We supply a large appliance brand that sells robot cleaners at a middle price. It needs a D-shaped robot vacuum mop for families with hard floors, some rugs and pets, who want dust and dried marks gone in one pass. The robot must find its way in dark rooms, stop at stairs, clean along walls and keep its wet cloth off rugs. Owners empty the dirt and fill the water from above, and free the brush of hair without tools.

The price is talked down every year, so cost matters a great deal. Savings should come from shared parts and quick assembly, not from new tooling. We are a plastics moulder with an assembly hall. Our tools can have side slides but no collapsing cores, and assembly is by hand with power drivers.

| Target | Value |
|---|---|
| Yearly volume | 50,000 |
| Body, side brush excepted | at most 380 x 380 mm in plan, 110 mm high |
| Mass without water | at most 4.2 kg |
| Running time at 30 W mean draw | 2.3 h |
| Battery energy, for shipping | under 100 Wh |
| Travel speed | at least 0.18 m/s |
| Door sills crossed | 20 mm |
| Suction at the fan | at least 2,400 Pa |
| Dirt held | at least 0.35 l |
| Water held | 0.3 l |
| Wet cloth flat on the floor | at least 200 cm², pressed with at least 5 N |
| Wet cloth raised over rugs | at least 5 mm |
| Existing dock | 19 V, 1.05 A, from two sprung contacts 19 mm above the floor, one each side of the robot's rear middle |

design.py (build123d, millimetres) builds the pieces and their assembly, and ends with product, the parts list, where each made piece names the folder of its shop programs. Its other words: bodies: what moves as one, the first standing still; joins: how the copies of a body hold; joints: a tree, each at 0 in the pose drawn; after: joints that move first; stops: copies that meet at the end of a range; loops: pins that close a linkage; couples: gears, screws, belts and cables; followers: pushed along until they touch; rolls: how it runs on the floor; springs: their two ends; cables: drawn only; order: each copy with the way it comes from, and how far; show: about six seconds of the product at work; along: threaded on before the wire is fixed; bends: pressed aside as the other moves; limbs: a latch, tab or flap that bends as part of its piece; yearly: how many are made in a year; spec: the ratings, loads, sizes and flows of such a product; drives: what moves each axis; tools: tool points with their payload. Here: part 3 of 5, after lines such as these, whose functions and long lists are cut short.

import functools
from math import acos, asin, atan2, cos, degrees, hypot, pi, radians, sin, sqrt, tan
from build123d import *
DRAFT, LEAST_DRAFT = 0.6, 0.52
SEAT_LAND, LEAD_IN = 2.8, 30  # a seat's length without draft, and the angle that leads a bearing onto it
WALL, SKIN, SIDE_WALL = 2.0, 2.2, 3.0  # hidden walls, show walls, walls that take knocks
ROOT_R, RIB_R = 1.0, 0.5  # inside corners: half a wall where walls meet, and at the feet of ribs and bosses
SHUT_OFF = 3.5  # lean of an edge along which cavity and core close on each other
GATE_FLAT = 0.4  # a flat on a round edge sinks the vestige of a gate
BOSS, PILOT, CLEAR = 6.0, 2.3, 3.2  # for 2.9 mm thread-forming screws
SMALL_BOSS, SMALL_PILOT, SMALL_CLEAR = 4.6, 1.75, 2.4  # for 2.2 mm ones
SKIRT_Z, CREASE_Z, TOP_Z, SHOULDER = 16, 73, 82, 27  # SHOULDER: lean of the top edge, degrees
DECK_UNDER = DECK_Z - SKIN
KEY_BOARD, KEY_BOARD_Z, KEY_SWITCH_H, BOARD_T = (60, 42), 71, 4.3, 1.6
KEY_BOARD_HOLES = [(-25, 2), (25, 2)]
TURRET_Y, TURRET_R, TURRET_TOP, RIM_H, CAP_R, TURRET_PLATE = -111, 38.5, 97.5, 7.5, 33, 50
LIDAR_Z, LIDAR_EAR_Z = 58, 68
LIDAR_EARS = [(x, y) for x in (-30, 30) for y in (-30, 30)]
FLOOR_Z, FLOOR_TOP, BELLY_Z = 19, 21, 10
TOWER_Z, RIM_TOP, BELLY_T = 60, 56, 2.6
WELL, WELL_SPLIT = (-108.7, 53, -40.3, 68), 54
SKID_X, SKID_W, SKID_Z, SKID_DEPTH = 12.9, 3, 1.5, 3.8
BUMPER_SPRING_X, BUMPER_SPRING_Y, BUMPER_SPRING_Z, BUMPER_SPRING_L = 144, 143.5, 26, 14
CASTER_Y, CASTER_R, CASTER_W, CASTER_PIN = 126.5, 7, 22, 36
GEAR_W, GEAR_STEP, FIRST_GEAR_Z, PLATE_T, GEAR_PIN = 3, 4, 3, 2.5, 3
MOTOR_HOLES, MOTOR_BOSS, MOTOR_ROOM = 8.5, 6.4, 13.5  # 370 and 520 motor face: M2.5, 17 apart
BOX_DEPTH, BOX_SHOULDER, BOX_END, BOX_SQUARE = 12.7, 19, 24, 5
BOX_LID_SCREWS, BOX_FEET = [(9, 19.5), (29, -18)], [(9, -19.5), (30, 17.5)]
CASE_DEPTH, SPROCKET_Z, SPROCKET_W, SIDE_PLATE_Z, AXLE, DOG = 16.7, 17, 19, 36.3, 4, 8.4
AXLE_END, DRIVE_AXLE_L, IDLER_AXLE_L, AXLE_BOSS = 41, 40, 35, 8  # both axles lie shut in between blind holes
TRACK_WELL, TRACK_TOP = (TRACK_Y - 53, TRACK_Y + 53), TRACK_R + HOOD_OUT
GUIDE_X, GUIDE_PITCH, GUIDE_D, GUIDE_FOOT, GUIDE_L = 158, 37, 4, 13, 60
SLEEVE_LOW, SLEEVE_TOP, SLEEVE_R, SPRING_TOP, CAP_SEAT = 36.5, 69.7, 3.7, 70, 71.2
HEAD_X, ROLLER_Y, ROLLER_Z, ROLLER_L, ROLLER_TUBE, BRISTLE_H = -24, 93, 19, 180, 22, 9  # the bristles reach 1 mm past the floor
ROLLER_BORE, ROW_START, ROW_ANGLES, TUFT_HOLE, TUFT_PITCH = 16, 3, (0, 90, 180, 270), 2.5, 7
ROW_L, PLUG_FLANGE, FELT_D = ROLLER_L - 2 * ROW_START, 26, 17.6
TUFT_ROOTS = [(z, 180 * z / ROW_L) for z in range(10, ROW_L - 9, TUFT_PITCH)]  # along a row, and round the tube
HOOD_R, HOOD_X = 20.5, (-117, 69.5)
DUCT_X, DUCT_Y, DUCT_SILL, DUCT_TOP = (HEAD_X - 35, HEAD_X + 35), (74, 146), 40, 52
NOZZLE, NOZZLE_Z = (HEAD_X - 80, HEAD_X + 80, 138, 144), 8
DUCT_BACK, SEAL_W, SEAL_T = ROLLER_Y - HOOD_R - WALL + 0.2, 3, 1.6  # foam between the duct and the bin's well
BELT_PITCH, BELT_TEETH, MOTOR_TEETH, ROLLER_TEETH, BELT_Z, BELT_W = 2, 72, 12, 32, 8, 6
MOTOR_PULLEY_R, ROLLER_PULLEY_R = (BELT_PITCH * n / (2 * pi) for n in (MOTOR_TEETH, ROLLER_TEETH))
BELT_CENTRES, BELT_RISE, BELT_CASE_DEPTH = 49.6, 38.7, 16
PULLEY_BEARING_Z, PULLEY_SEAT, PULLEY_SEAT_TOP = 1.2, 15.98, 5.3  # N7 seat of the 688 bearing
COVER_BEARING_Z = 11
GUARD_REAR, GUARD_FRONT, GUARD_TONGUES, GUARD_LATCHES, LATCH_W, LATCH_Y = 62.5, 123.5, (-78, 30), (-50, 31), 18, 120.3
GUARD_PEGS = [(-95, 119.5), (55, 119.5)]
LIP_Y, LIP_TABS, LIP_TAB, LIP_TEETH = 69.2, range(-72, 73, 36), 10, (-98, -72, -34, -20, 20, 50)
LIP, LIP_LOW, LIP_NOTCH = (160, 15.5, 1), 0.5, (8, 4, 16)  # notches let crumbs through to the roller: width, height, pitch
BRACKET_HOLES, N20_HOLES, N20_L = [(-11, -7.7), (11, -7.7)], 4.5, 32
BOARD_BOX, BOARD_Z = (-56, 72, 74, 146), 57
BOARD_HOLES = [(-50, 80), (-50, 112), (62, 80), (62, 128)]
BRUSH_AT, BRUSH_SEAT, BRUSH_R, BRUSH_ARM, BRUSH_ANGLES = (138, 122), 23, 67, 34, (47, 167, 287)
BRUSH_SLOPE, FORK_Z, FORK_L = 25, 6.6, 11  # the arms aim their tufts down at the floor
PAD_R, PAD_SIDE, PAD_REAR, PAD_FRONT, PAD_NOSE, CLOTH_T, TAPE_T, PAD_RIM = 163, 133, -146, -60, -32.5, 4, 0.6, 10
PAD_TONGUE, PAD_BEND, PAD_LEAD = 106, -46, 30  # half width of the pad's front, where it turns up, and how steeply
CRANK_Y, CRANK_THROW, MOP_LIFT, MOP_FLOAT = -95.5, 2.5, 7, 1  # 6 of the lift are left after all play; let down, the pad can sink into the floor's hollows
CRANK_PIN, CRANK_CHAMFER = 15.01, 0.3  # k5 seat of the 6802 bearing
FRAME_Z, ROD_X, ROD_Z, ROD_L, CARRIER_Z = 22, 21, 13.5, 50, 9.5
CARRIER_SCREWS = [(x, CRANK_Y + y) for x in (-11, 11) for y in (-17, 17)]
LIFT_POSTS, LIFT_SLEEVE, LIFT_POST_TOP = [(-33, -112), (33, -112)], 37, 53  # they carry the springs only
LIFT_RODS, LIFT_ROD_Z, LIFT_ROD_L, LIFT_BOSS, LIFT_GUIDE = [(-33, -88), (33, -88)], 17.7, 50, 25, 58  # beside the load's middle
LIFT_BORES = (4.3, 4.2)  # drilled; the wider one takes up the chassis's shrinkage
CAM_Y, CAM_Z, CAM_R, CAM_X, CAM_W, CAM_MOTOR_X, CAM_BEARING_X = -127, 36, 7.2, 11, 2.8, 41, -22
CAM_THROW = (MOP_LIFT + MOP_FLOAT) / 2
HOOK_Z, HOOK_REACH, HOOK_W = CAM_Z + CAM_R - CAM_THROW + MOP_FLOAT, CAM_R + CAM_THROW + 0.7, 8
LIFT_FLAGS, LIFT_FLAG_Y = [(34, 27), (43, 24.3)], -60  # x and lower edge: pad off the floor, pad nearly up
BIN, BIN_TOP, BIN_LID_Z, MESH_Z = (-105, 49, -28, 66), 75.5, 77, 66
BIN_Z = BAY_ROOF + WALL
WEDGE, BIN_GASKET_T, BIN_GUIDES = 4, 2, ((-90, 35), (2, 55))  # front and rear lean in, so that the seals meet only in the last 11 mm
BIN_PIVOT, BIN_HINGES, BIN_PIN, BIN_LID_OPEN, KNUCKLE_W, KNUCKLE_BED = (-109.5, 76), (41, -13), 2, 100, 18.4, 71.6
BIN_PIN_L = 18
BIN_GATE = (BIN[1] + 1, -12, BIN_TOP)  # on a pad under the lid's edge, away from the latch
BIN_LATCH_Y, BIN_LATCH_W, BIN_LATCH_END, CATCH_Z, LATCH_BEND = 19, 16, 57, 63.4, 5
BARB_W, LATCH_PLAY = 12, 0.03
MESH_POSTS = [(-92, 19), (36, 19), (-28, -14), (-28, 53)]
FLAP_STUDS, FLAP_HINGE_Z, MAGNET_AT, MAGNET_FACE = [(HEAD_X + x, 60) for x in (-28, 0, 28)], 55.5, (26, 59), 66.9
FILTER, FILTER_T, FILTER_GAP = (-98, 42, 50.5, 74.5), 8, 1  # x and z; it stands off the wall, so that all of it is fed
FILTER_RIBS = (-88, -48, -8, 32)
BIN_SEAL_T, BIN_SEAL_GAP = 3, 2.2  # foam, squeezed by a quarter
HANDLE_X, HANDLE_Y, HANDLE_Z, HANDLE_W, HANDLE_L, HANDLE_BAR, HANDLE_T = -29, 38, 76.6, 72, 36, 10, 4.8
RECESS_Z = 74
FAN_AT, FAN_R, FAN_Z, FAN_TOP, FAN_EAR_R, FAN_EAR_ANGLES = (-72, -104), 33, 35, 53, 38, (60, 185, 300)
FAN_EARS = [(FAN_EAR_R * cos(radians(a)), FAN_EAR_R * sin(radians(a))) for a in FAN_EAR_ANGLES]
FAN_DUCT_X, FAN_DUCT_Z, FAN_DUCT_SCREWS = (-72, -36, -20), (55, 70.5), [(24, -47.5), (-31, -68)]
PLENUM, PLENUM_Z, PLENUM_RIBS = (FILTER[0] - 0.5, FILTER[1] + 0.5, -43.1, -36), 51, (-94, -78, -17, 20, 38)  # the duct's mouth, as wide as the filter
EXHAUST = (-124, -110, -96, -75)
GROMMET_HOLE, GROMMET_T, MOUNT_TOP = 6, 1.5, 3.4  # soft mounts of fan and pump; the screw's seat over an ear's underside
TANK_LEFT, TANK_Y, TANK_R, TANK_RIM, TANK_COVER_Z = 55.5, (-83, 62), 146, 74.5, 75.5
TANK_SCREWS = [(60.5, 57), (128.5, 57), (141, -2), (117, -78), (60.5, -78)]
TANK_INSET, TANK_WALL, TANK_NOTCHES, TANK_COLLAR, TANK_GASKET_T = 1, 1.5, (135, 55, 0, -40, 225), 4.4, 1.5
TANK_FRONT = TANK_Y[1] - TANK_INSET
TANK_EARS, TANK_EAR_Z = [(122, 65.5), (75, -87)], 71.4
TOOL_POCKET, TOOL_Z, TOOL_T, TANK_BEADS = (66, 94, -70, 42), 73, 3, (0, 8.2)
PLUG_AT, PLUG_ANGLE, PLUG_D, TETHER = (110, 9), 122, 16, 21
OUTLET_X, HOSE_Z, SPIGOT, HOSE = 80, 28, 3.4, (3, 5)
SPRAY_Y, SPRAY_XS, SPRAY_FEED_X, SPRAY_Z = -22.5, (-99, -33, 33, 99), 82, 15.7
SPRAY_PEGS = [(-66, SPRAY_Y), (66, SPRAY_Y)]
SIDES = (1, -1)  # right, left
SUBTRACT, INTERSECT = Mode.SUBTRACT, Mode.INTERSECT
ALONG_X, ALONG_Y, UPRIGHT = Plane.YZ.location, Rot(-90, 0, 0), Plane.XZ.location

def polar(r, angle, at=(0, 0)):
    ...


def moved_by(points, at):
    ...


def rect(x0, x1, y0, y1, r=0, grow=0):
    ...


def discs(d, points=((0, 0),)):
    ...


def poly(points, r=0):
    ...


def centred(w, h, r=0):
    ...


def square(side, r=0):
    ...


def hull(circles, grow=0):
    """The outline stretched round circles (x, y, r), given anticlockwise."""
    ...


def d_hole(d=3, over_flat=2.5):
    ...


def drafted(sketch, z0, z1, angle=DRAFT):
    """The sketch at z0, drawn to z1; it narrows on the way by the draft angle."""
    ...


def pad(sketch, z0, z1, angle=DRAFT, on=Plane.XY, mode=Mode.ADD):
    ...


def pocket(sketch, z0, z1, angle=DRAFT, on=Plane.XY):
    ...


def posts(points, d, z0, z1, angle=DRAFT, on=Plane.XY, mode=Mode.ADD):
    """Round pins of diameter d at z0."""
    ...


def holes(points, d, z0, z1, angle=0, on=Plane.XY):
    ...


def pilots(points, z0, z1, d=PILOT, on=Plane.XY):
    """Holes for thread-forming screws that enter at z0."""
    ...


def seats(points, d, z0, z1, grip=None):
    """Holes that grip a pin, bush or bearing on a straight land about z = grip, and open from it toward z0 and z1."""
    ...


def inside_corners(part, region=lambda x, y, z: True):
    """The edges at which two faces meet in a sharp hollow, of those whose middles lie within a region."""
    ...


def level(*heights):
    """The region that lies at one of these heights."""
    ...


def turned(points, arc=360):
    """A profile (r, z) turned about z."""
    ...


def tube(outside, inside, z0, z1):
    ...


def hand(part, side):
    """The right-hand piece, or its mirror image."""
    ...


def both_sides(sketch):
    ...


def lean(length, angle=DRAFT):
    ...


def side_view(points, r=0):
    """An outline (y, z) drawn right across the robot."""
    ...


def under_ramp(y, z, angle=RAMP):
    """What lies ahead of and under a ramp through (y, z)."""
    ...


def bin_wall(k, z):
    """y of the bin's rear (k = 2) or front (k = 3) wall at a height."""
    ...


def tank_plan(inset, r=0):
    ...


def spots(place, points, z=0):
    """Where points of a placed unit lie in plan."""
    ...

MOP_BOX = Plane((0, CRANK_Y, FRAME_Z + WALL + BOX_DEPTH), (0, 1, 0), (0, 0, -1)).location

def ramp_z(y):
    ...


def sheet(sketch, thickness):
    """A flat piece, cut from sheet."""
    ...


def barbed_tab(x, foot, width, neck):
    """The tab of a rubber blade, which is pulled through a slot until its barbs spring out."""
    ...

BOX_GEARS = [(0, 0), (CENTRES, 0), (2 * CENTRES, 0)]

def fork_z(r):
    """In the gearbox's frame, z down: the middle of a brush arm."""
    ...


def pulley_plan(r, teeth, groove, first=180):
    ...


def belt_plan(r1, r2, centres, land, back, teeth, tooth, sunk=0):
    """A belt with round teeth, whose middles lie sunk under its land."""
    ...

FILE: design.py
def make_roller_pulley():
    """Toothed pulley, shaft and square dog in one."""
    end, shoulder = BELT_Z + BELT_W + 0.5, PULLEY_BEARING_Z + 5
    with BuildPart() as pulley:
        posts([(0, 0)], 2 * ROLLER_PULLEY_R + 2, BELT_Z - 1.3, BELT_Z - 0.3, 0)
        pad(pulley_plan(ROLLER_PULLEY_R - 0.26, ROLLER_TEETH, 0.63), BELT_Z - 0.3, end, 0)
        holes([(0, 0)], 15.4, end, BELT_Z + 0.5, DRAFT)
        posts([(0, 0)], 7, BELT_Z + 0.5, COVER_BEARING_Z - 0.4)
        posts([(0, 0)], 10, BELT_Z - 1.3, shoulder, 3)
        posts([(0, 0)], 8.04, shoulder, shoulder - SEAT_LAND, 0)
        posts([(0, 0)], 8.04, shoulder - SEAT_LAND, -4.8)
        pad(square(5.5, 0.9), -4.8, -10.6, 3.5)  # tapered, so that the roller tilts off it
        holes([(0, 0)], 2.7, -10.6, COVER_BEARING_Z - 9.5, DRAFT)
        holes([(0, 0)], 2.95, COVER_BEARING_Z, COVER_BEARING_Z - 8)
    return pulley.part


def tuft_roots(d, r0, r1):
    """Radial pins along one spiral row, which starts at z = 0."""
    pin = ALONG_X * Pos(0, 0, r0) * Solid.make_cylinder(d / 2, r1 - r0)
    return [Pos(0, 0, z) * Rot(0, 0, angle) * pin for z, angle in TUFT_ROOTS]


def make_roller_tube():
    """Drilled for the tufts, which are stapled into it."""
    with BuildPart() as core:
        add(tube(ROLLER_TUBE, ROLLER_BORE, 1.5, ROLLER_L - 1.5))
        row = tuft_roots(TUFT_HOLE, ROLLER_BORE / 2 - 0.5, ROLLER_TUBE / 2 + 1)
        add([Pos(0, 0, ROW_START) * Rot(0, 0, angle) * hole for angle in ROW_ANGLES for hole in row], mode=SUBTRACT)
    return core.part


def make_roller_plug():
    """Takes the drive dog at one end of the roller and the bearing pin at the other."""
    bore = ROLLER_BORE / 2
    with BuildPart() as plug:
        add(turned([(0, 0), (PLUG_FLANGE / 2, 0), (PLUG_FLANGE / 2, 1.5), (bore - 0.02, 1.5), (bore - 0.08, 7), (bore - 0.4, 8), (6.6, 8), (6.5, 1.8), (5.2, 1.8), (5.1, 8), (3.2, 8), (3.1, 13), (0, 13)]))
        pocket(square(5.7), 0, 6)
        holes([(0, 0)], 2.95, 0, 13)
    return plug.part


def make_roller_end_cap():
    """Holds the roller's 623 bearing; it lies in the hood's notch, on the guard."""
    foot = rect(-20, 20, BELLY_Z - ROLLER_Z, 20)
    with BuildPart() as cap:
        pad(discs(20) & foot, 0, 1.2, 0)
        pad(hull([(0, 0, 7.03), (0, -20, 7.2)]) & foot, 1.2, 6.8)
        holes([(0, 0)], 9.96, 0, 4.8)
        holes([(0, 0)], 7.5, 0, 5.4)
    return cap.part


def make_felt_washer():
    return sheet(discs(FELT_D) - discs(8.2), 2)


def on_guard(profile, spans):
    """A profile (y, z) between pairs of x, drafted from the guard's underside."""
    return Plane.YZ.location * drafted(profile, -200, 200, 0) & drafted(Sketch() + [rect(x0, x1, 0, 200) for x0, x1 in spans], BELLY_Z - WALL, FLOOR_Z)


def latch_bow(r):
    return hull([(LATCH_Y, FLOOR_Z - 3.6, r), (LATCH_Y, BELLY_Z - 2 * WALL, r + 0.5)])


TONGUE_SPANS, LATCH_SPANS = [(x - 6, x + 6) for x in GUARD_TONGUES], [(x - LATCH_W / 2, x + LATCH_W / 2) for x in GUARD_LATCHES]
BARB_SPANS = [span for x0, x1 in LATCH_SPANS for span in ((x0, x0 + 3), (x1 - 3, x1))]


def make_roller_guard():
    """Two tongues hook in behind; in front two U-springs latch, and a finger draws each back with 8 N."""
    low, catch, half = BELLY_Z - WALL, BELLY_Z + BELLY_T + 0.03, LATCH_W / 2
    with BuildPart() as guard:
        pad(rect(HOOD_X[0] - 1.5, HOOD_X[1] + 6.5, GUARD_REAR, GUARD_FRONT, 4), BELLY_Z, low, 2)
        add(under_ramp(GUARD_FRONT, BELLY_Z - 0.6), mode=SUBTRACT)
        pocket(rect(HOOD_X[0] + 1, HOOD_X[1] - 2, ROLLER_Y - 18.4, ROLLER_Y + 18.4, 1) + rect(-21, 21, CASTER_Y - CASTER_R - 1, 130)
               + [rect(x - half - 1.2, x + half + 1.2, LATCH_Y - 2.2, 130) for x in GUARD_LATCHES]
               + [Pos(HEAD_X + x, LIP_Y + LIP[2] / 2) * centred(LIP_TAB + 0.2, LIP[2] + 0.2) for x in LIP_TABS], low, BELLY_Z, 0)
        posts(GUARD_PEGS, 3.1, BELLY_Z, catch, 3)
        tongue = poly([(GUARD_REAR + 0.05, BELLY_Z), (GUARD_REAR + 1.9, BELLY_Z), (GUARD_REAR + 1.8, catch + 1.7), (GUARD_REAR - 2.2, catch + 1.7), (GUARD_REAR - 2.2, catch + 0.6),
                       (GUARD_REAR - 1.4, catch), (GUARD_REAR, catch)])
        barb = poly(moved_by([(-0.6, low), (0.13, low), (0.18, catch), (0.9, catch), (0.9, catch + 0.4), (-0.6, catch + 3)], (GUARD_FRONT, 0)))
        add([on_guard(tongue, TONGUE_SPANS), on_guard(latch_bow(2.9) - latch_bow(1.8), LATCH_SPANS), on_guard(barb, BARB_SPANS)])
    return guard.part


def make_lip():
    top = BELLY_Z - WALL
    return sheet(rect(-LIP[0] / 2, LIP[0] / 2, LIP_LOW, top, 0.5) + [barbed_tab(x, top, LIP_TAB, WALL) for x in LIP_TABS], LIP[2])


def make_nozzle_lip():
    """It hangs by its windows on the bottom cover's teeth, and the nozzle's wall shuts it in."""
    width, height, pitch = LIP_NOTCH
    notches = [Pos(NOZZLE[0] + (k + 0.5) * pitch) * centred(width, 2 * height, 2) for k in range(LIP[0] // pitch)]
    over_skids = both_sides(rect(SKID_X - SKID_W / 2 - 0.4, SKID_X + SKID_W / 2 + 0.4, 0, ramp_z(NOZZLE[2]) + SKID_DEPTH))
    windows = [rect(x - 2.1, x + 2.1, BELLY_Z - 0.1, BELLY_Z + BELLY_T) for x in LIP_TEETH]
    return sheet(rect(*NOZZLE[:2], LIP_LOW, LIP[1], 0.5) - notches - over_skids - windows, LIP[2])


def make_main_board():
    return sheet(rect(*BOARD_BOX, 3) - discs(3.2, BOARD_HOLES), BOARD_T)


def make_button_board():
    return sheet(rect(-KEY_BOARD[0] / 2, KEY_BOARD[0] / 2, -KEY_BOARD[1] / 2, KEY_BOARD[1] / 2, 2) - discs(2.7, KEY_BOARD_HOLES), BOARD_T)


# ======== Mop

def pad_plan(inset):
    half = [(PAD_SIDE, PAD_REAR), (PAD_SIDE, PAD_FRONT - 10), (PAD_SIDE - 9, PAD_FRONT), (PAD_TONGUE, PAD_FRONT), (PAD_TONGUE, PAD_NOSE)]
    with BuildSketch() as s:
        add(poly(half + [(-x, y) for x, y in half[::-1]]) & discs(2 * PAD_R))
        if inset:
            offset(amount=-inset, kind=Kind.INTERSECTION)
        fillet(s.vertices(), 5)
    return s.sketch


PAD_BEND_L = radians(PAD_LEAD) * 1.5 * CLOTH_T
PAD_FRONT_UP = Pos(0, PAD_BEND, 2 * CLOTH_T) * Rot(PAD_LEAD, 0, 0) * Pos(0, -PAD_BEND - PAD_BEND_L, -2 * CLOTH_T)


def make_mop_cloth():
    """Its front is turned up, so that it rides over a sill."""
    with BuildPart() as cloth:
        pad(pad_plan(0) & rect(-200, 200, -200, PAD_BEND), 0, CLOTH_T, 0)
        revolve(Plane.XZ.offset(-PAD_BEND) * rect(-PAD_TONGUE, PAD_TONGUE, 0, CLOTH_T), Axis((0, PAD_BEND, 2 * CLOTH_T), (1, 0, 0)), PAD_LEAD)
        pad(pad_plan(0) & rect(-200, 200, PAD_BEND + PAD_BEND_L, 0), 0, CLOTH_T, 0, Plane(PAD_FRONT_UP))
    return cloth.part


def under_pad_lead(z):
    """What lies under the pad's turned-up front, for a layer that is flat at this height."""
    return under_ramp(PAD_BEND + lean(2 * CLOTH_T - z, PAD_LEAD / 2), z, PAD_LEAD)


def make_mop_plate():
    under = CLOTH_T + TAPE_T
    top = under + SIDE_WALL
    with BuildPart() as plate:
        pad(pad_plan(0.5) & rect(-200, 200, -200, PAD_NOSE - 5), under, PAD_RIM)
        add(drafted(pad_plan(0.5 + SIDE_WALL), PAD_RIM, top) - under_pad_lead(top), mode=SUBTRACT)
        ribs = Sketch() + [rect(x - 0.7, x + 0.7, PAD_REAR, PAD_BEND + 4) for x in (-90, -60, -30, 30, 60, 90)] + [rect(-PAD_SIDE, PAD_SIDE, y - 0.7, y + 0.7) for y in (-125, CRANK_Y, -65)]
        pad(ribs & pad_plan(1.5), top, CARRIER_Z - 0.8, 0)
        add(under_pad_lead(under), mode=SUBTRACT)
        posts(CARRIER_SCREWS, 9.6, top, CARRIER_Z)
        holes(CARRIER_SCREWS, 6.2, under, CARRIER_Z - WALL, 2)
        holes(CARRIER_SCREWS, CLEAR, under, CARRIER_Z)
    return plate.part


def make_mop_carrier():
    """Slides on two rods; the eccentric's bearing runs between its cross walls."""
    top, slot = ROD_Z + 3.5, 12.08
    with BuildPart() as carrier:
        pad(both_sides(rect(ROD_X - 3.4, ROD_X + 3.4, CRANK_Y - 16, CRANK_Y + 16)), CARRIER_Z, top)
        for s in SIDES:
            pad(rect(-ROD_X, ROD_X, CRANK_Y + s * slot, CRANK_Y + s * (slot + 2.6)), CARRIER_Z, top)
        posts(CARRIER_SCREWS, BOSS, CARRIER_Z, top)
        pilots(CARRIER_SCREWS, CARRIER_Z, top)
        holes([(s * ROD_X, ROD_Z) for s in SIDES], 3.2, 0, 200, on=Plane.XZ)
    return carrier.part


def under_hooks():
    """The cams' room, through which the hooks are moulded; its sides lean."""
    inside = rect(CAM_X - HOOK_W / 2 + 0.1, CAM_X + HOOK_W / 2 - 0.1, CAM_Y - HOOK_REACH + 0.15, CAM_Y + HOOK_REACH - 1, grow=lean(HOOK_Z - FRAME_Z, SHUT_OFF))
    return drafted(both_sides(inside), FRAME_Z, HOOK_Z, SHUT_OFF)


def flag_edge():
    """Lower edge (x, z) of the stepped flag that serves both lift barriers."""
    (first, early), (second, late) = LIFT_FLAGS
    step = (first + second) / 2
    return [(27, FRAME_Z + WALL), (27.2, early), (step, early), (step + 0.2, late), (second + 3, late)]


def make_lift_frame():
    """Carries the stroke drive; two cams raise it by its hooks, and two long sleeves keep it level. Rods and cams are greased."""
    top, back = FRAME_Z + WALL, CAM_Y - HOOK_REACH - 3.6
    with BuildPart() as frame:
        pad(rect(-27, 27, CRANK_Y - 26, CRANK_Y + 42, 2) + rect(-19.5, 19.5, back - 1, CRANK_Y, 2)
            + hull([(*at, 6.4) for at in LIFT_POSTS + LIFT_RODS[::-1]]), FRAME_Z, top, 1)
        posts(LIFT_POSTS, 10.8, top, LIFT_SLEEVE)
        posts(LIFT_RODS, 12.6, top, LIFT_BOSS + MOP_FLOAT + 2.4)
        posts(LIFT_RODS, 8, top, LIFT_GUIDE)
        pad(Sketch() + [rect(x - 0.8, x + 0.8, y, LIFT_POSTS[0][1]) for x, y in LIFT_RODS], top, LIFT_SLEEVE - 2)
        holes(LIFT_POSTS, 7.7, FRAME_Z, LIFT_SLEEVE, DRAFT)
        holes(LIFT_RODS, 9, FRAME_Z, LIFT_BOSS + MOP_FLOAT + 0.2, DRAFT)
        for at, bore in zip(LIFT_RODS, LIFT_BORES):
            holes([at], bore, FRAME_Z, LIFT_GUIDE)
        holes([(0, CRANK_Y)], 16.2, FRAME_Z, top)
        holes([(0, CRANK_Y)], 16.2 + 2 * RIB_R, top, top - RIB_R, 45)  # clears the root of the gearbox's boss
        holes(spots(MOP_BOX, BOX_GEARS[1:2]), 7, FRAME_Z, top)
        holes(spots(MOP_BOX, BOX_FEET), CLEAR, FRAME_Z, top)
        pad(both_sides(rect(16.2, 18.7, back, CRANK_Y - 20)) + rect(-1.2, 1.2, back, CRANK_Y - 20), top, top + 1.6, 1)
        pad(both_sides(rect(CAM_X - HOOK_W / 2, CAM_X + HOOK_W / 2, back, CAM_Y + 6)), top, HOOK_Z + 3)
        add(under_hooks(), mode=SUBTRACT)
        for s in SIDES:
            pad(both_sides(rect(ROD_X - 3.5, ROD_X + 3.5, CRANK_Y + s * ROD_L / 2, CRANK_Y + s * (ROD_L / 2 - 4))), FRAME_Z, ROD_Z - 3.3)
        holes([(s * ROD_X, ROD_Z) for s in SIDES], 2.95, 0, 200, on=Plane.XZ)
        flag = poly([(22, top), *flag_edge(), (flag_edge()[-1][0] - 0.1, 32), (22.1, 32)])
        add(UPRIGHT * drafted(flag, 0, 100, 0) & drafted(rect(0, 60, LIFT_FLAG_Y - 0.9, LIFT_FLAG_Y + 0.9), top, 32))
        fillet(inside_corners(frame.part, lambda x, y, z: level(HOOK_Z, FRAME_Z)(x, y, z) or abs(x) > 26 and y < LIFT_RODS[0][1] + 7 and not level(LIFT_BOSS + MOP_FLOAT + 0.2)(x, y, z)), RIB_R)
    return frame.part


def make_eccentric():
    """In the gearbox's frame: seat of a 6802 bearing, with a counterweight opposite."""
    top, pin = BOX_SHOULDER - 2.7, [(0, CRANK_THROW)]
    with BuildPart() as eccentric:
        posts(pin, CRANK_PIN, BOX_SHOULDER, BOX_END + 0.1, 0)
        chamfer(eccentric.edges().sort_by(Axis.Z)[-1], CRANK_CHAMFER)
        posts(pin, 17.6, top, BOX_SHOULDER, 1.5)
        pad(discs(29) & rect(-12.5, 12.5, -20, 0), top, BOX_SHOULDER - 0.4, 1.5)
        holes([(0, 0)], 8.4, top, BOX_SHOULDER, 1.5)
        pocket(square(BOX_SQUARE + 0.1), BOX_SHOULDER, BOX_END + 0.1)
        holes([(0, 6.8)], 3, top, BOX_END + 0.1, 1.5)
    return eccentric.part


def make_cam_shaft():
    """In its motor's frame: D hub, ribbed shaft, two cams that point to -y, and a journal whose shoulder keeps it on the motor."""
    journal, h = CAM_MOTOR_X - CAM_BEARING_X, CAM_W / 2
    with BuildPart() as shaft:
        posts([(0, 0)], 7, 3, 12.5, 0)
        pad((centred(7, 1.8) + centred(1.8, 7)) & discs(5.7), 12.5, journal - 1.8, 0)
        posts([(0, 0)], 3.8, journal - 1.8, journal + 2, 0)
        for s in SIDES:
            add(Pos(0, -CAM_THROW, CAM_MOTOR_X + s * CAM_X) * turned([(0, -h - 0.1), (CAM_R, -h), (CAM_R, h), (0, h + 0.1)]))
        pocket(d_hole(2.98, 2.48), 0, 10.5, 0)
    return shaft.part


# ======== Bin and fan duct

BIN_REAR, BIN_FRONT = (Pos(0, BIN[k], BIN_TOP) * Rot(angle, 0, 0) * Pos(0, 0, -BIN_TOP) for k, angle in ((2, WEDGE), (3, -WEDGE)))  # y = 0 on the leaning wall
FILTER_MOUTH = FILTER_GAP + FILTER_T + BIN_SEAL_GAP


def behind_bin(near, far, low=0):
    """A layer along the bin's rear wall."""
    return BIN_REAR * drafted(rect(-200, 200, -far, -near), low, 100, 0)


def bin_body(inset, r):
    """The bin's outside, or what lies this far inside it."""
    low = BIN_Z + inset
    with BuildPart() as body:
        pad(rect(BIN[0] + inset, BIN[1] - inset, -100, 100), BIN_TOP, low, LEAST_DRAFT)
        add(side_view([(bin_wall(k, z) + s * inset, z) for k, s, z in ((2, 1, low), (3, -1, low), (3, -1, BIN_TOP), (2, 1, BIN_TOP))]), mode=INTERSECT)
        fillet(body.edges().group_by(Axis.Z)[1], r)
    return body.part


def knuckles(profile, spans, parting):
    """A profile (x, z) between pairs of y, drafted both ways from the parting."""
    plan = Sketch() + [rect(-200, 0, y0, y1) for y0, y1 in spans]
    return UPRIGHT * drafted(profile, -100, 100, 0) & (drafted(plan, parting, parting + 8) + drafted(plan, parting, parting - 8))

def make_bin():
    x0, x1, z0, z1 = FILTER
    rear = -BIN[2] + FILTER_GAP + FILTER_T + 1
    dent = lambda grow: rect(BIN[1] - 4 - grow, BIN[1] + 9, BIN_LATCH_Y - 13 - grow, BIN_LATCH_Y + 13 + grow, 2 + grow)
    ribs = Sketch() + [rect(x - 0.9, x + 0.9, BIN[k], BIN[k] + way * 6.6) for k, way in ((2, 1), (3, -1)) for x in (BIN[0] + 14, -68, 18, BIN[1] - 14)]
    with BuildPart() as seat:
        add(UPRIGHT * drafted(rect(x0 + 0.1, x1 - 0.1, z0 - 5, z1 - 0.5), rear, -BIN[2] - 3, LEAST_DRAFT) & behind_bin(FILTER_GAP, 20, z0))
        fillet(seat.faces().sort_by(Axis.Y)[-1].edges(), RIB_R)
    with BuildPart() as tub:
        add(bin_body(0, 4))
        # inside: ribs that the mesh frame lies on, and the back of the finger's dent behind the latch
        add(bin_body(WALL, 2.2) - drafted(dent(WALL), BIN_Z, CATCH_Z + WALL), mode=SUBTRACT)
        fillet(inside_corners(tub.part), ROOT_R)
        add(drafted(ribs, BIN_Z, MESH_Z) & bin_body(WALL / 2, 3))
        fillet(inside_corners(tub.part), RIB_R)
        pocket(dent(0), BIN_Z, CATCH_Z)
        pad(rect(BIN[1] - 1, BIN[1] + 1, BIN_LATCH_Y - 7, BIN_LATCH_Y + 7), BIN_TOP, CATCH_Z)
        pad(rect(BIN[1] - 1, BIN_GATE[0], BIN_GATE[1] - 5, BIN_GATE[1] + 5), BIN_TOP, BIN_TOP - WALL)
        lug = hull([(*BIN_PIVOT, 2.3), (BIN[0] + 0.8, 70, 0.5), (BIN[0] + 0.8, 73.5, 0.5)])
        add(knuckles(lug, [(y - 3, y + 3) for y in BIN_HINGES], BIN_TOP))
        holes([BIN_PIVOT], BIN_PIN - 0.01, -100, 100, on=Plane.XZ)
        # in front: the inlet, the holes of its flap, and the seat of the magnet that tells the robot that the bin is in
        pocket(rect(*DUCT_X, DUCT_SILL, DUCT_TOP, 2), -BIN[3] - 1, -BIN[3] + 5, 0, Plane.XZ)
        holes(FLAP_STUDS, 3, -BIN[3] - 1, -BIN[3] + 5, on=Plane.XZ)
        posts([MAGNET_AT], 9, -bin_wall(3, MAGNET_AT[1]) + 1, -MAGNET_FACE, on=Plane.XZ)
        holes([MAGNET_AT], 6.06, -MAGNET_FACE, -MAGNET_FACE + 3, on=Plane.XZ)
        # behind: the pocket that closes round the fine filter's soft frame, ribs that wedge it in, the notch of its tab, and the outlet
        add(UPRIGHT * drafted(rect(x0 - WALL, x1 + WALL, z0 - 2.8, BIN_TOP), -BIN[2] - 3, rear, LEAST_DRAFT) & behind_bin(-0.5, FILTER_GAP + FILTER_T - 0.5))
        fillet(inside_corners(tub.part, lambda x, y, z: y < bin_wall(2, z) + 0.1 and z < z0), ROOT_R)
        add(seat.part, mode=SUBTRACT)
        add(BIN_REAR * UPRIGHT * drafted(discs(2, [(x, z0 - 0.5) for x in FILTER_RIBS]), FILTER_GAP, FILTER_GAP + FILTER_T - 2, 3))
        pocket(Pos((x0 + x1) / 2, BIN[2] - FILTER_GAP - FILTER_T) * centred(18, 4), BIN_TOP, z1 - 2, 0)
        add(UPRIGHT * drafted(rect(*FILTER, 1, -3.5), rear, -BIN[2] - 3, 0) & behind_bin(0, 20), mode=SUBTRACT)
        pocket(rect(x0 + 5, x1 - 5, MESH_Z + 2.4, z1 - 1.5, 1.5), -BIN[2] - 3.5, -BIN[2] + 2, 0, Plane.XZ)
    return tub.part


def make_inlet_flap():
    """Hangs inside the inlet on three studs. Some 80 Pa of suction lift it; it falls shut and keeps the dirt in."""
    x0, x1, top = DUCT_X[0] - 3, DUCT_X[1] + 3, FLAP_STUDS[0][1] + 3
    with BuildPart() as flap:
        pad(rect(x0, x1, DUCT_SILL - 2.5, top, 1), 0, 0.5, 0)
        pad(rect(x0, x1, DUCT_SILL - 2.5, FLAP_HINGE_Z - 1.5, 1), 0.5, 0.9, 0)
        pad(rect(x0, x1, FLAP_HINGE_Z + 1.5, top, 1), 0.5, 1.5, 0)
        add([Pos(*at) * turned([(0, 0), (1.5, 0), (1.5, -WALL), (2, -WALL - 0.2), (1.1, -WALL - 1.6), (0, -WALL - 1.6)]) for at in FLAP_STUDS])
    return flap.part


def make_mesh_frame():
    """Its posts are pushed into the lid, so that it swings up with it and pulls off for washing."""
    x0, x1, y0, y1 = BIN[0] + 2.7, BIN[1] - 2.7, bin_wall(2, MESH_Z) + 2.3, bin_wall(3, MESH_Z) - 2.3
    w, h = (x1 - x0 - 7) / 4, (y1 - y0 - 7) / 2
    with BuildPart() as frame:
        pad(rect(x0, x1, y0, y1, 2), MESH_Z, MESH_Z + 2.4, 0)
        pocket(Sketch() + [rect(x0 + 5 + i * w, x0 + 2 + (i + 1) * w, y0 + 5 + j * h, y0 + 2 + (j + 1) * h, 1.5) for i in range(4) for j in range(2)]
               - discs(5, MESH_POSTS), MESH_Z, MESH_Z + 2.4, 0)
        posts(MESH_POSTS, 3.5, MESH_Z + 2.4, BIN_LID_Z - SEAT_LAND, 1.5)
        posts(MESH_POSTS, 2.8, BIN_LID_Z - SEAT_LAND, BIN_LID_Z, 0)
    return frame.part


def make_mesh():
    return sheet(rect(BIN[0] + 3.5, BIN[1] - 3.5, BIN[2] + 6.7, BIN[3] - 6.7, 2), 0.5)


def make_bin_gasket():
    """Closed-cell foam, squeezed by a quarter."""
    return sheet(rect(*BIN, 4) - rect(*BIN, 2, -9), BIN_GASKET_T)


def make_inlet_seal():
    return sheet(rect(*DUCT_X, DUCT_SILL, WELL_SPLIT, 4, SEAL_W) - rect(*DUCT_X, DUCT_SILL, WELL_SPLIT, 1), BIN_SEAL_T)


def make_filter_seal():
    return sheet(rect(*FILTER, 1, -0.3) - rect(*FILTER, 1, -0.3 - SEAL_W), BIN_SEAL_T)


PIVOT_CAPS = [HANDLE_X + s * (HANDLE_W / 2 - HANDLE_BAR - 5.3) for s in SIDES]


HINGE_HEEL = polar(4.6, -BIN_LID_OPEN - degrees(acos((BIN[0] - BIN_PIVOT[0] - 0.9) / 4.6)), BIN_PIVOT)


def hinge_cheek():
    """Side view of a cheek of the bin lid's hinges; its heel meets the bin's wall when the lid is open."""
    return hull([(*BIN_PIVOT, 2.7), (*HINGE_HEEL, 0.9)])


def latch_window(outer):
    """The room over the latch's barb, through which it is moulded; its three free sides lean."""
    top, catch, reach = BIN_LID_Z + 1.8, CATCH_Z - LATCH_PLAY, BARB_W / 2 - lean(BIN_LID_Z - CATCH_Z) + 0.05
    plan = rect(BIN[1] + 0.1, 100, BIN_LATCH_Y - reach, BIN_LATCH_Y + reach, grow=lean(top - catch, SHUT_OFF))
    return drafted(plan, top, catch, SHUT_OFF) & drafted(rect(0, outer, -100, 100), top, catch, 0)


def make_bin_lid():
    top = BIN_LID_Z + 1.8
    recess = (HANDLE_X - 45, HANDLE_X + 45, HANDLE_Y - HANDLE_L - 4, HANDLE_Y + 10)
    with BuildPart() as lid:
        pad(rect(*BIN, 4, 0.6), BIN_LID_Z, top, 0)
        pad(rect(*recess, 11.8, 1.8), BIN_LID_Z, RECESS_Z - 1.8)
        pocket(rect(*recess, 10), top, RECESS_Z)
        for x in PIVOT_CAPS:  # beds of the handle's pivots
            pad(rect(x - 4.6, x + 4.6, HANDLE_Y - 1.5, HANDLE_Y + 1.5), RECESS_Z, HANDLE_Z - 1.6, 0)
        posts(MESH_POSTS, 5.4, BIN_LID_Z, BIN_LID_Z - SEAT_LAND)
        holes(MESH_POSTS, 2.72, BIN_LID_Z - SEAT_LAND, BIN_LID_Z)
        # cheeks of the hinges, on a thickened edge
        px, pz = BIN_PIVOT
        thick = top + 0.7
        edge = poly([(px + 3.3, BIN_LID_Z), (BIN[0] + 22, BIN_LID_Z), (BIN[0] + 22, top), (BIN[0] + 8, thick), (px + 3.3, thick)])
        pad(edge, -BIN[2] - 4, -BIN[3] + 4, 0, Plane.XZ)
        strap = poly([(px + 2.5, pz - 1), (px + 3.3, BIN_LID_Z), (BIN[0], BIN_LID_Z), (BIN[0], thick), (px + 1, thick), (px - 1.5, pz + 2.2)])
        add(knuckles(hinge_cheek() + strap, [(y + s * 3.2, y + s * KNUCKLE_W / 2) for y in BIN_HINGES for s in SIDES], BIN_LID_Z))
        holes([BIN_PIVOT], BIN_PIN + 0.2, -100, 100, on=Plane.XZ)
        # the latch: its barb is moulded through a window, and a finger draws its tab out with 8 N
        x, y, half, catch = BIN[1], BIN_LATCH_Y, BIN_LATCH_W / 2, CATCH_Z - LATCH_PLAY
        pad(rect(x, x + 2.75, y - half - 2, y + half + 2), BIN_LID_Z, top, 0)
        add(latch_window(x + 1.3), mode=SUBTRACT)
        tab = poly([(x + 1.15, BIN_LID_Z), (x + 2.75, BIN_LID_Z), (x + 2.55, BIN_LATCH_END), (x + 1.35, BIN_LATCH_END)])
        barb = poly([(x + 1.6, catch), (x + 0.15, catch), (x + 0.15, catch - 0.5), (x + 1.6, catch - 3.2)])
        for profile, reach in ((tab, half), (barb, BARB_W / 2)):
            add(UPRIGHT * drafted(profile, -100, 100, 0) & drafted(rect(0, 100, y - reach, y + reach), BIN_LID_Z, BIN_LATCH_END))
    return lid.part


def make_bin_handle():
    """About its pivots, folded flat; ribbed underneath."""
    w, h = HANDLE_W / 2, HANDLE_T / 2
    bow = lambda inset: (rect(-w, w, -HANDLE_L, 40, 14 - inset, -inset) - rect(-w, w, -HANDLE_L, 60, 4 + inset, inset - HANDLE_BAR))
    with BuildPart() as handle:
        for s in SIDES:
            pad(bow(0) & rect(-50, 50, -50, 0), 0, s * h, 0)
            posts([(0, 0)], HANDLE_T, s * (w - HANDLE_BAR), s * w, 0, Plane.YZ)
            posts([(0, 0)], 3, s * (w - HANDLE_BAR), s * (w - HANDLE_BAR - 5), 0, Plane.YZ)
        ribs = Sketch() + [poly([(s * w, y), (s * w, y - 1.4), (s * (w - HANDLE_BAR), y - 1.4 + d), (s * (w - HANDLE_BAR), y + d)]) for s in SIDES for y, d in ((-3, -9), (-21, 9))] \
            + [rect(x - 0.6, x + 0.6, -50, -20) for x in (-20, 20)]
        pocket((bow(1.5) & rect(-50, 50, -50, -1.5)) - ribs, -h, h - 1.9, 0)
        pocket(rect(-10, 10, HANDLE_BAR - HANDLE_L - 2, HANDLE_BAR - HANDLE_L + 1), -h, -0.6, 0)  # notch for a fingertip
    return handle.part


def pivot_bed():
    return hull([(0, HANDLE_Z - RECESS_Z, 1.6), (0, -3, 1.6 + lean(HANDLE_Z - RECESS_Z + 3, SHUT_OFF))])


def make_pivot_cap(side):
    """Welded over a pivot of the handle; the upright handle leans on its wing."""
    with BuildPart() as cap:
        pad(rect(-5, 5, -4.5, 5.5) + rect(0, 12, HANDLE_T / 2 + 0.02, 5.5), 0, 5.4)
        pocket(pivot_bed(), -6, 6, 0, Plane.YZ)
    return hand(cap.part, side)


def fan_duct_plan(inset):
    """The funnel from the plenum to the fan's eye."""
    left, neck, right = FAN_DUCT_X
    r, back = 21 - inset, PLENUM[2] + 1 + 2 * max(inset, 0)
    return discs(2 * r, [FAN_AT]) + poly([(left + inset, back), (left + inset, FAN_AT[1]), polar(r - 0.1, -18, FAN_AT), (neck - inset, -64 + inset / 2),
                                          (right - 1.3 * inset, PLENUM[2] + 0.5), (right - 1.3 * inset, back)])


def fan_duct_ears(grow=0):
    wing, side = FAN_DUCT_SCREWS
    return hull([(*wing, 3.6), (wing[0], PLENUM[2] - 2.6, 3.6)], grow) + hull([(*side, 3.6), (side[0] - 5, side[1] + 1, 3.6)], grow)


def make_fan_duct():
    """Its mouth closes on the whole rim of the filter; a lip hooks over the well's wall."""
    low, high = FAN_DUCT_Z
    x0, x1, back, front = PLENUM
    with BuildPart() as duct:
        pad(rect(*PLENUM), PLENUM_Z, high, LEAST_DRAFT)
        pad(rect(x0, x1, WELL[2] - 0.2, front), PLENUM_Z, PLENUM_Z - 2, 0)
        pad(fan_duct_plan(0), low, high)
        pad(fan_duct_ears(), low, low + WALL, 0)
        pocket(rect(x0 + 3.6, x1 - 3.6, back + 1.4, front + 1), high, PLENUM_Z + WALL, LEAST_DRAFT)
        pocket(fan_duct_plan(1.8), high, low + WALL)
        fillet(inside_corners(duct.part, lambda x, y, z: z > PLENUM_Z + 1), ROOT_R)
        add(behind_bin(0, FILTER_MOUTH), mode=SUBTRACT)
        holes([FAN_AT], 30, low, low + WALL)
        holes(FAN_DUCT_SCREWS, CLEAR, low, low + WALL)
    return duct.part


def make_fan_duct_cover():
    high, top = FAN_DUCT_Z[1], DECK_UNDER - 0.2
    with BuildPart() as cover:
        pad(fan_duct_plan(0.15) + rect(*PLENUM, grow=-0.18), high, high + 1.8, 0)
        pad(rect(*PLENUM[:2], WELL[2] - 1.8, PLENUM[3], grow=-0.18), high, top)
        add(behind_bin(0, FILTER_MOUTH), mode=SUBTRACT)
        add(side_view([(WELL[2] - 0.3, top), (PLENUM[3], top), (PLENUM[3], top - 8)]), mode=SUBTRACT)  # leads the filter's seal in
        pad((fan_duct_plan(1.95) - fan_duct_plan(3.2)) & rect(-200, 0, -200, WELL[2] - 6), high, high - 1.5, 0)
    return cover.part


def make_fan_seal():
    return sheet(discs(42) - discs(30), 3)


# ======== Water

def tank_wall(inset):
    """The tank's side, bent in round the cover's screws."""
    r = 3.2 + inset
    return tank_plan(TANK_INSET + inset) - [hull([(*at, r), (*polar(12, way, at), r)]) for at, way in zip(TANK_SCREWS, TANK_NOTCHES)]


def tank_levels(inset):
    """Outline and depth of the 0.3 litre tank: shallow over the track's motor, deeper over the belt, down to the floor beside them."""
    wall = tank_wall(inset)
    deep = poly([(40, 80), (40, -100), (74.5 - inset, -100), (74.5 - inset, -42.5 + inset), (110.6 - inset, -42.5 + inset), (110.6 - inset, 80)])
    return [(wall, 67.2 + inset), (wall & rect(40, 200, 3 + inset, 80), TRACK_TOP + 0.7 + inset), (wall & deep, FLOOR_TOP + inset)]


def tank_body(inset):
    """The tank's outside, or what lies this far inside it."""
    with BuildPart() as body:
        for outline, z in tank_levels(inset):
            pad(max(outline.faces(), key=lambda f: f.area), TANK_RIM, z, LEAST_DRAFT)
    return body.solid()


def make_tank():
    under, water = TANK_RIM - WALL, tank_body(TANK_WALL)
    with BuildPart() as tank:
        add(tank_body(0))
        fillet(inside_corners(tank.part), TANK_WALL / 2)
        pad(tank_plan(0, 4), under, TANK_RIM, 0)
        posts(TANK_SCREWS, 6.7, under, under - 6.5)
        posts(TANK_SCREWS, TANK_COLLAR, TANK_RIM, TANK_COVER_Z, 0)  # the cover is screwed down on these, not on the gasket
        for (x, y), edge in zip(TANK_EARS, TANK_Y[::-1]):
            pad(hull([(x, y, 3.6), (x, edge + (2.6 if edge < 0 else -2.6), 3.6)]), TANK_EAR_Z, TANK_EAR_Z + 1.8, 0)
        posts([(OUTLET_X, HOSE_Z)], SPIGOT, -TANK_FRONT + 1.5, -TANK_FRONT - 7, 0, Plane.XZ)
        add(water, mode=SUBTRACT)
        fillet(inside_corners(tank.part, lambda *at: water.is_inside(at)), TANK_WALL / 2)
        pilots(TANK_SCREWS, TANK_COVER_Z, under - 5.2, SMALL_PILOT)
        holes(TANK_EARS, CLEAR, TANK_EAR_Z, TANK_RIM)
        holes([(OUTLET_X, HOSE_Z)], 1.5, -TANK_FRONT + 4, -TANK_FRONT - 7, on=Plane.XZ)
    return tank.part


def make_tank_gasket():
    """Closed-cell EPDM foam, squeezed by a third; it runs inside the screws."""
    return sheet(tank_plan(0, 4) - max(tank_wall(TANK_WALL + 0.4).faces(), key=lambda f: f.area) - discs(TANK_COLLAR + 0.2, TANK_SCREWS), TANK_GASKET_T)


def make_tank_cover():
    top = TANK_COVER_Z + WALL
    x0, x1, y0, y1 = TOOL_POCKET
    with BuildPart() as cover:
        pad(tank_plan(0, 4), TANK_COVER_Z, top, 0)
        pad(rect(*TOOL_POCKET, 4.8, 1.8), TANK_COVER_Z, TOOL_Z - 1.8)
        pocket(rect(*TOOL_POCKET, 3), top, TOOL_Z)
        pad(rect(TANK_LEFT + 4, TANK_LEFT + 5.6, TANK_Y[0] + 14, TANK_Y[1] - 14), TANK_COVER_Z, TANK_COVER_Z - 7)  # stiffens the long side against the gasket
        for inset in TANK_BEADS:  # two raised rims, which keep what is spilt at filling on the cover; the screws lie between them
            pad(tank_plan(inset, 4) - tank_plan(inset + 1.4, 2.6), top, top + 1.7, 3)
        add(Pos((x0 + x1) / 2, -8, TOOL_Z) * turned([(0, 0), (1.9, 0), (1.9, TOOL_T), (2.15, TOOL_T + 0.3), (1.5, TOOL_T + 1.6), (0, TOOL_T + 1.6)]))  # the cleaning tool snaps on this peg
        posts([PLUG_AT], PLUG_D + 3.6, TANK_COVER_Z, TANK_COVER_Z - 2.5)
        holes([PLUG_AT], PLUG_D, top, 70)
        holes([polar(TETHER, PLUG_ANGLE, PLUG_AT)], 3, top, 70)
        holes(TANK_SCREWS, SMALL_CLEAR, top, 70)
        pocket(rect(TANK_R - GATE_FLAT, 200, *TANK_Y), TANK_COVER_Z, TOP_Z, 0)
    return cover.part


def make_tank_plug():
    """An oval flap with a hollow bung and a tether peg, each with a bead under the cover; a pinhole lets air in."""
    r = PLUG_D / 2
    with BuildPart() as plug:
        pad(hull([(4, 0, 11), (-12, 0, 10)]) + hull([(10, 0, 5), (TETHER, 0, 3.6)]), 0, 1.9, 0)
        add(turned([(r - 1.8, 0), (r + 0.25, 0), (r + 0.25, -4.5), (r + 0.6, -4.9), (r - 0.5, -6.2), (r - 1.7, -6.2)]))
        add(Pos(TETHER, 0) * turned([(0, 0), (1.45, 0), (1.45, -WALL), (2, -WALL - 0.3), (1, -4.5), (0, -4.5)]))
        holes([(0, 0)], 1.3, 0, 2)
    return plug.part


def make_cleaning_tool():
    with BuildPart() as tool:
        pad(rect(-12, 12, -36, 46, 2.5), 0, TOOL_T, 0)
        # two curved slots and a slit leave springy jaws round the peg's hole
        pocket(discs(3.72) + centred(1.2, 17, 0.5) + ((discs(10.4) - discs(7.6)) & (centred(12, 9) - centred(3.8, 12))), 0, TOOL_T, 0)
        holes([(6.5, 41)], 3.5, 0, TOOL_T)
        pocket(hull([(-14, 41.5, 1.2), (0, 40.5, 1.2)]), 0, TOOL_T, 0)  # hair hook
        pad(Sketch() + [rect(x - 0.6, x + 0.6, -55, -35) for x in (-7.5, -5, -2.5, 0, 2.5, 5, 7.5)], 0, 1.4, 0)
    return tool.part


SPRAY_BAR = (SPRAY_XS[0] - 5, SPRAY_XS[-1] + 5, SPRAY_Y - 4, SPRAY_Y + 4)


def make_spray_bar():
    """Four-way manifold."""
    low, high = BELLY_Z + BELLY_T, FLOOR_Z - 1.5
    jets = [(x, SPRAY_Y) for x in SPRAY_XS]
    with BuildPart() as bar:
        pad(rect(*SPRAY_BAR, 2.5), high, low)
        posts(jets, 6.75, low, low - 3, 1)
        posts([(SPRAY_FEED_X, SPRAY_Z)], SPIGOT, -SPRAY_BAR[3] + 1, -SPRAY_BAR[3] - 7, 0, Plane.XZ)
        pocket(rect(*SPRAY_BAR, 1, -1.6), high, low + 1.4)
        seats(jets, 3.9, low - 3, low + 1.5)
        holes([(SPRAY_FEED_X, SPRAY_Z)], 1.2, -SPRAY_Y, -SPRAY_BAR[3] - 7, on=Plane.XZ)
    return bar.part


def make_spray_bar_cover():
    with BuildPart() as cover:
        pad(rect(*SPRAY_BAR, 2.5), FLOOR_Z - 1.5, FLOOR_Z, 0)
        pad(rect(*SPRAY_BAR, 1, -1.7), FLOOR_Z - 1.5, FLOOR_Z - 2.2, 0)
        posts(SPRAY_PEGS, 3, FLOOR_Z, FLOOR_TOP - 0.1, 0)  # they hold the bar on the chassis while its hose is fitted
    return cover.part


def make_spray_nozzle():
    """Soft, so that it seals in its seat and pulls out for descaling; a bead holds it."""
    with BuildPart() as nozzle:
        add(turned([(0.25, -1.6), (2.6, -1.6), (3, 0), (2.08, 0), (2.08, 4.4), (2.3, 4.7), (1.7, 5.5), (1.05, 5.5), (1, -0.4), (0.25, -1)]))
    return nozzle.part


# ======== Springs: wire, outside diameter, active coils, free and fitted length

SPRINGS = {
    "track": (0.55, 8.5, 19, 80, SPRING_TOP - TRACK_TOP),  # 5.3 N each, and 3.6 N at full drop: all that the body's weight keeps on its stops
    "mop": (0.55, 8.6, 8, 24.5, LIFT_POST_TOP - LIFT_SLEEVE),  # 1.6 N each: with its own weight the pad presses with 6 N
    "bumper": (0.4, 5.6, 8, 21, BUMPER_SPRING_L)}  # 1.4 N each


def spring(name):
    wire, outer, _, _, fitted = SPRINGS[name]
    with BuildPart() as coil:
        add(tube(outer, outer - 2 * wire, 0, fitted))
    return coil.part


def make_track_spring():
    return spring("track")


def make_mop_spring():
    return spring("mop")


def make_bumper_spring():
    return spring("bumper")


# ======== Bought parts

def screw(d, length, head, high, point):
    """Pan head with a cross recess; it bears on z = 0 and points to -z."""
    tip = [(0, -length), (0.1 * d, -length), (d / 2, 0.8 * d - length)] if point else [(0, -length), (0.38 * d, -length), (d / 2, 0.12 * d - length)]
    with BuildPart() as part:
        add(turned(tip + [(d / 2, 0), (head / 2, 0), (head / 2, 0.55 * high), (0.32 * head, high), (0, high)]))
        pocket(centred(0.52 * head, 0.13 * head) + centred(0.13 * head, 0.52 * head), high, 0.45 * high, 0)
    return part.part


def make_long_screw():
    return screw(2.9, 9.5, 5.5, 2.4, True)


def make_short_screw():
    return screw(2.9, 8, 5.5, 2.4, True)


def make_small_screw():
    return screw(2.2, 6.5, 4.2, 1.8, True)


def make_tank_screw():
    return screw(2.2, 9.5, 4.2, 1.8, True)


def make_extra_long_screw():
    return screw(2.9, 13, 5.5, 2.4, True)


def make_turret_screw():
    return screw(2.2, 13, 4.2, 1.8, True)


def make_motor_screw():
    return screw(2.5, 5, 5, 2.1, False)


def make_machine_screw():
    return screw(3, 6, 5.6, 2.4, False)


def make_micro_screw():
    return screw(1.6, 2.5, 3.2, 1.3, False)


def ring(outside, inside, length):
    with BuildPart() as part:
        add(tube(outside, inside, 0, length))
    return part.part


def dowel(d, length):
    c = d / 10
    with BuildPart() as part:
        add(turned([(0, 0), (d / 2 - c, 0), (d / 2, c), (d / 2, length - c), (d / 2 - c, length), (0, length)]))
    return part.part


def knurled_pin(d, length, z0, z1):
    """A straight knurl from z0 to z1 bites into the plastic; its crests, 0.1 high, are drawn flattened."""
    with BuildPart() as part:
        add(dowel(d, length))
        posts([(0, 0)], d + 0.03, z0, z1, 0)
        pocket(Sketch() + [Rot(0, 0, a) * poly([(d / 2 - 0.12, 0), (d / 2 + 0.1, -0.2), (d / 2 + 0.1, 0.2)]) for a in range(0, 360, 30)], z0, z1, 0)
    return part.part


def make_hose_clip():
    return ring(HOSE[1] + 0.9, HOSE[1] - 0.1, 1.5)


def make_large_washer():
    return ring(9, 3.2, 0.8)


def make_wheel_bush():
    return ring(8, AXLE + 0.04, 8)


def make_output_bush():
    return ring(12, 8, 5)


def make_track_gear_pin():
    return knurled_pin(GEAR_PIN, 16, 14.1, 15.7)


def make_gearbox_pin():
    return knurled_pin(GEAR_PIN, 12, 9.6, 11.7)


def make_drive_axle():
    return dowel(AXLE, DRIVE_AXLE_L)


def make_idler_axle():
    return dowel(AXLE, IDLER_AXLE_L)


def make_guide_rod():
    return dowel(GUIDE_D, GUIDE_L)


def make_lift_rod():
    return knurled_pin(GUIDE_D, LIFT_ROD_L, 0.5, 6.5)


def make_hinge_pin():
    return knurled_pin(BIN_PIN, BIN_PIN_L, BIN_PIN_L / 2 - 2.5, BIN_PIN_L / 2 + 2.5)


def make_pulley_pin():
    return knurled_pin(3, 12, 0.5, 6.5)


def make_mop_rod():
    return knurled_pin(3, ROD_L, 0.5, 3.5)


def make_roller_pin():
    return knurled_pin(3, 20, 0.5, 6.5)


def make_support_pin():
    return dowel(3, CASTER_PIN)


def outer_ring(outside, race, width):
    with BuildPart() as part:
        add(turned([(race / 2 + 0.05, 0.3), (outside / 2 - 0.8, 0.3), (outside / 2 - 0.8, 0), (outside / 2, 0), (outside / 2, width), (outside / 2 - 0.8, width),
                    (outside / 2 - 0.8, width - 0.3), (race / 2 + 0.05, width - 0.3)]))
    return part.part


def make_end_bearing_inner():
    return ring(5.2, 3, 4)


def make_end_bearing_outer():
    return outer_ring(10, 5.2, 4)


def make_pulley_bearing_inner():
    return ring(10.6, 8, 5)


def make_pulley_bearing_outer():
    return outer_ring(16, 10.6, 5)


def make_crank_bearing_inner():
    return ring(17.9, 15, 5)


def make_crank_bearing_outer():
    return outer_ring(24, 17.9, 5)


def can_motor(d, length, boss, boss_h, shaft, pitch, thread, encoder=0, tapped=3.5):
    """A brushed motor's can: its face on z = 0, its screws along y."""
    with BuildPart() as can:
        add(turned([(0, -length), (d / 2 - 0.8, -length), (d / 2, 0.8 - length), (d / 2, -0.8), (d / 2 - 0.8, 0), (boss / 2, 0), (boss / 2, boss_h), (0, boss_h)]))
        if encoder:
            posts([(0, 0)], d - 1, -length, -length - 1.6, 0)
            posts([(0, 0)], 15, -length, -length - encoder, 0)
        else:
            pad(both_sides(rect(d / 2 - 5, d / 2 - 4.4, -1.4, 1.4)), -length, -length - 3, 0)
        holes([(0, 0)], shaft + 0.06, boss_h, 2 - length)
        holes([(0, s * pitch) for s in SIDES], thread, 0, -tapped)
    return can.part


def motor_shaft(d, out, inside, over_flat=None):
    with BuildPart() as shaft:
        posts([(0, 0)], d, -inside, out, 0)
        if over_flat:
            pocket(rect(-d, d, over_flat - d / 2, d), FIRST_GEAR_Z - 0.3, out, 0)
    return shaft.part


def make_track_motor():
    return can_motor(24.4, 30.8, MOTOR_BOSS, 1.6, 2, MOTOR_HOLES, 2.5, 6)


def make_track_motor_shaft():
    return motor_shaft(2, 7, 28.7, 1.5)


def make_flat_motor():
    return can_motor(32, 22, MOTOR_BOSS, 1.6, 2, MOTOR_HOLES, 2.5)


def make_flat_motor_shaft():
    return motor_shaft(2, 7, 19.9, 1.5)


def make_roller_motor():
    return can_motor(35.8, 50, 13, 4, 3.17, 12.5, 3, tapped=4.5)


def make_roller_motor_shaft():
    return motor_shaft(3.17, 15, 47.9)


def make_motor_pulley():
    with BuildPart() as pulley:
        posts([(0, 0)], 10, BELT_Z - 3, BELT_Z - 0.3, 0)
        pad(pulley_plan(MOTOR_PULLEY_R - 0.26, MOTOR_TEETH, 0.63), BELT_Z - 0.3, BELT_Z + BELT_W + 0.5, 0)
        holes([(0, 0)], 3.15, 0, 20)
    return pulley.part


def make_roller_belt():
    return sheet(belt_plan(ROLLER_PULLEY_R, MOTOR_PULLEY_R, BELT_CENTRES, 0.25, 0.4, BELT_TEETH, 0.52), BELT_W)


def make_micro_motor():
    with BuildPart() as motor:
        pad(centred(12, 10), 0, -9, 0)
        pad(discs(12) & centred(12, 10), -9, -24, 0)
        pad(centred(12, 10, 1), -24, -N20_L, 0)
        posts([(0, 0)], 4, 0, 0.8, 0)
        holes([(0, 0)], 3.06, 1, -8)
        holes([(s * N20_HOLES, 0) for s in SIDES], 1.6, 0, -2.2)
    return motor.part


def make_micro_motor_shaft():
    with BuildPart() as shaft:
        posts([(0, 0)], 3, -7.9, 1.5, 0)
        pad(d_hole(), 1.5, 10, 0)
    return shaft.part


def make_bristle_row():
    """A spiral row of tufts, half a turn over the roller's length."""
    foot = ROLLER_TUBE / 2 + 0.03
    blade = (discs(2 * ROLLER_Z) - discs(2 * foot)) & poly([(5, -0.8), (21, -0.9), (21, 0.9), (5, 0.8)])
    with BuildPart() as row:
        add(Solid.extrude_linear_with_rotation(blade.face(), (0, 0, 0), (0, 0, ROW_L), 180))
        add(tuft_roots(TUFT_HOLE + 0.04, ROLLER_BORE / 2, foot + 2))
    return row.part

def make_tuft():
    floor, root = BRUSH_SEAT + BOX_DEPTH, BRUSH_ARM - FORK_L
    rows = [(root, fork_z(root), 3, 2.8), (BRUSH_ARM, fork_z(BRUSH_ARM), 3, 2.8), (BRUSH_ARM + 7, floor - 3.5, 5, 2.2), (BRUSH_ARM + 14, floor - 1.6, 7, 2),
            (BRUSH_ARM + 22, floor - 0.9, 9, 1.8), (BRUSH_R, floor - 0.8, 12, 1.6)]
    with BuildPart() as tuft:
        loft([Plane.YZ.offset(r) * Pos(0, z) * centred(w, h, 0.5) for r, z, w, h in rows], ruled=True)
    return tuft.part


def make_lidar_base():
    with BuildPart() as base:
        posts([(0, 0)], 70, LIDAR_Z, LIDAR_EAR_Z + 2, 0)
        pad(hull([(25, -3, 14), (48, -6, 10)]), LIDAR_EAR_Z - 3, LIDAR_EAR_Z + 2, 0)
        posts([(48, -6)], 19, LIDAR_EAR_Z - 16, LIDAR_EAR_Z, 0)
        pad(Sketch() + [hull([(x, y, 4), (0.6 * x, 0.6 * y, 6)]) for x, y in LIDAR_EARS], LIDAR_EAR_Z - 2, LIDAR_EAR_Z, 0)
        holes(LIDAR_EARS, CLEAR, LIDAR_Z, 80)
        holes([(0, 0)], 30.1, LIDAR_EAR_Z + 2, LIDAR_Z + 2)
    return base.part


def make_lidar_head():
    top = TURRET_TOP - 5
    with BuildPart() as head:
        add(turned([(0, LIDAR_Z + 2.05), (15, LIDAR_Z + 2.05), (15, LIDAR_EAR_Z + 2.3), (30, LIDAR_EAR_Z + 2.3), (30, top - 1), (29, top), (0, top)]))
        pocket(hull([(-19, 85, 3.4), (-8, 85, 3.4)]) + discs(6, [(14, 85)]), 18, 31, 0, Plane.YZ)  # lens and laser
    return head.part


def make_fan_housing():
    snout = (EXHAUST[1] - FAN_AT[0] + 1, 0, EXHAUST[2] - FAN_AT[1] + 1.2, EXHAUST[3] - FAN_AT[1] - 1.2)
    with BuildPart() as housing:
        pad(discs(2 * FAN_R) + rect(*snout), FAN_Z, FAN_TOP, 0)
        pad(Sketch() + [hull([(x, y, 5), (0.7 * x, 0.7 * y, 6)]) for x, y in FAN_EARS], FAN_Z, FAN_Z + GROMMET_T, 0)
        posts([(0, 0)], 42, FAN_Z, FLOOR_TOP + 2, 0)
        pocket(discs(2 * FAN_R - 3) + rect(snout[0] - 1, 0, snout[2] + 1.5, snout[3] - 1.5), FAN_Z + 2, FAN_TOP - 1.5, 0)
        holes([(0, 0)], 30, FAN_TOP, FAN_TOP - 2)
        holes([(0, 0)], 4.06, FAN_Z + 2, FLOOR_TOP + 4)
        holes(FAN_EARS, GROMMET_HOLE, FAN_Z, FAN_Z + GROMMET_T)
    return housing.part


def make_fan_impeller():
    with BuildPart() as impeller:
        posts([(0, 0)], 4, FLOOR_TOP + 4.05, FAN_Z + 6, 0)
        posts([(0, 0)], 54, FAN_Z + 2.5, FAN_Z + 3.7, 0)
        pad(Sketch() + [Rot(0, 0, a) * poly([(12, 0), (22, 14), (21, 14.6), (11, 0.6)]) for a in range(0, 360, 40)], FAN_Z + 3.7, FAN_TOP - 2.5, 0)
    return impeller.part
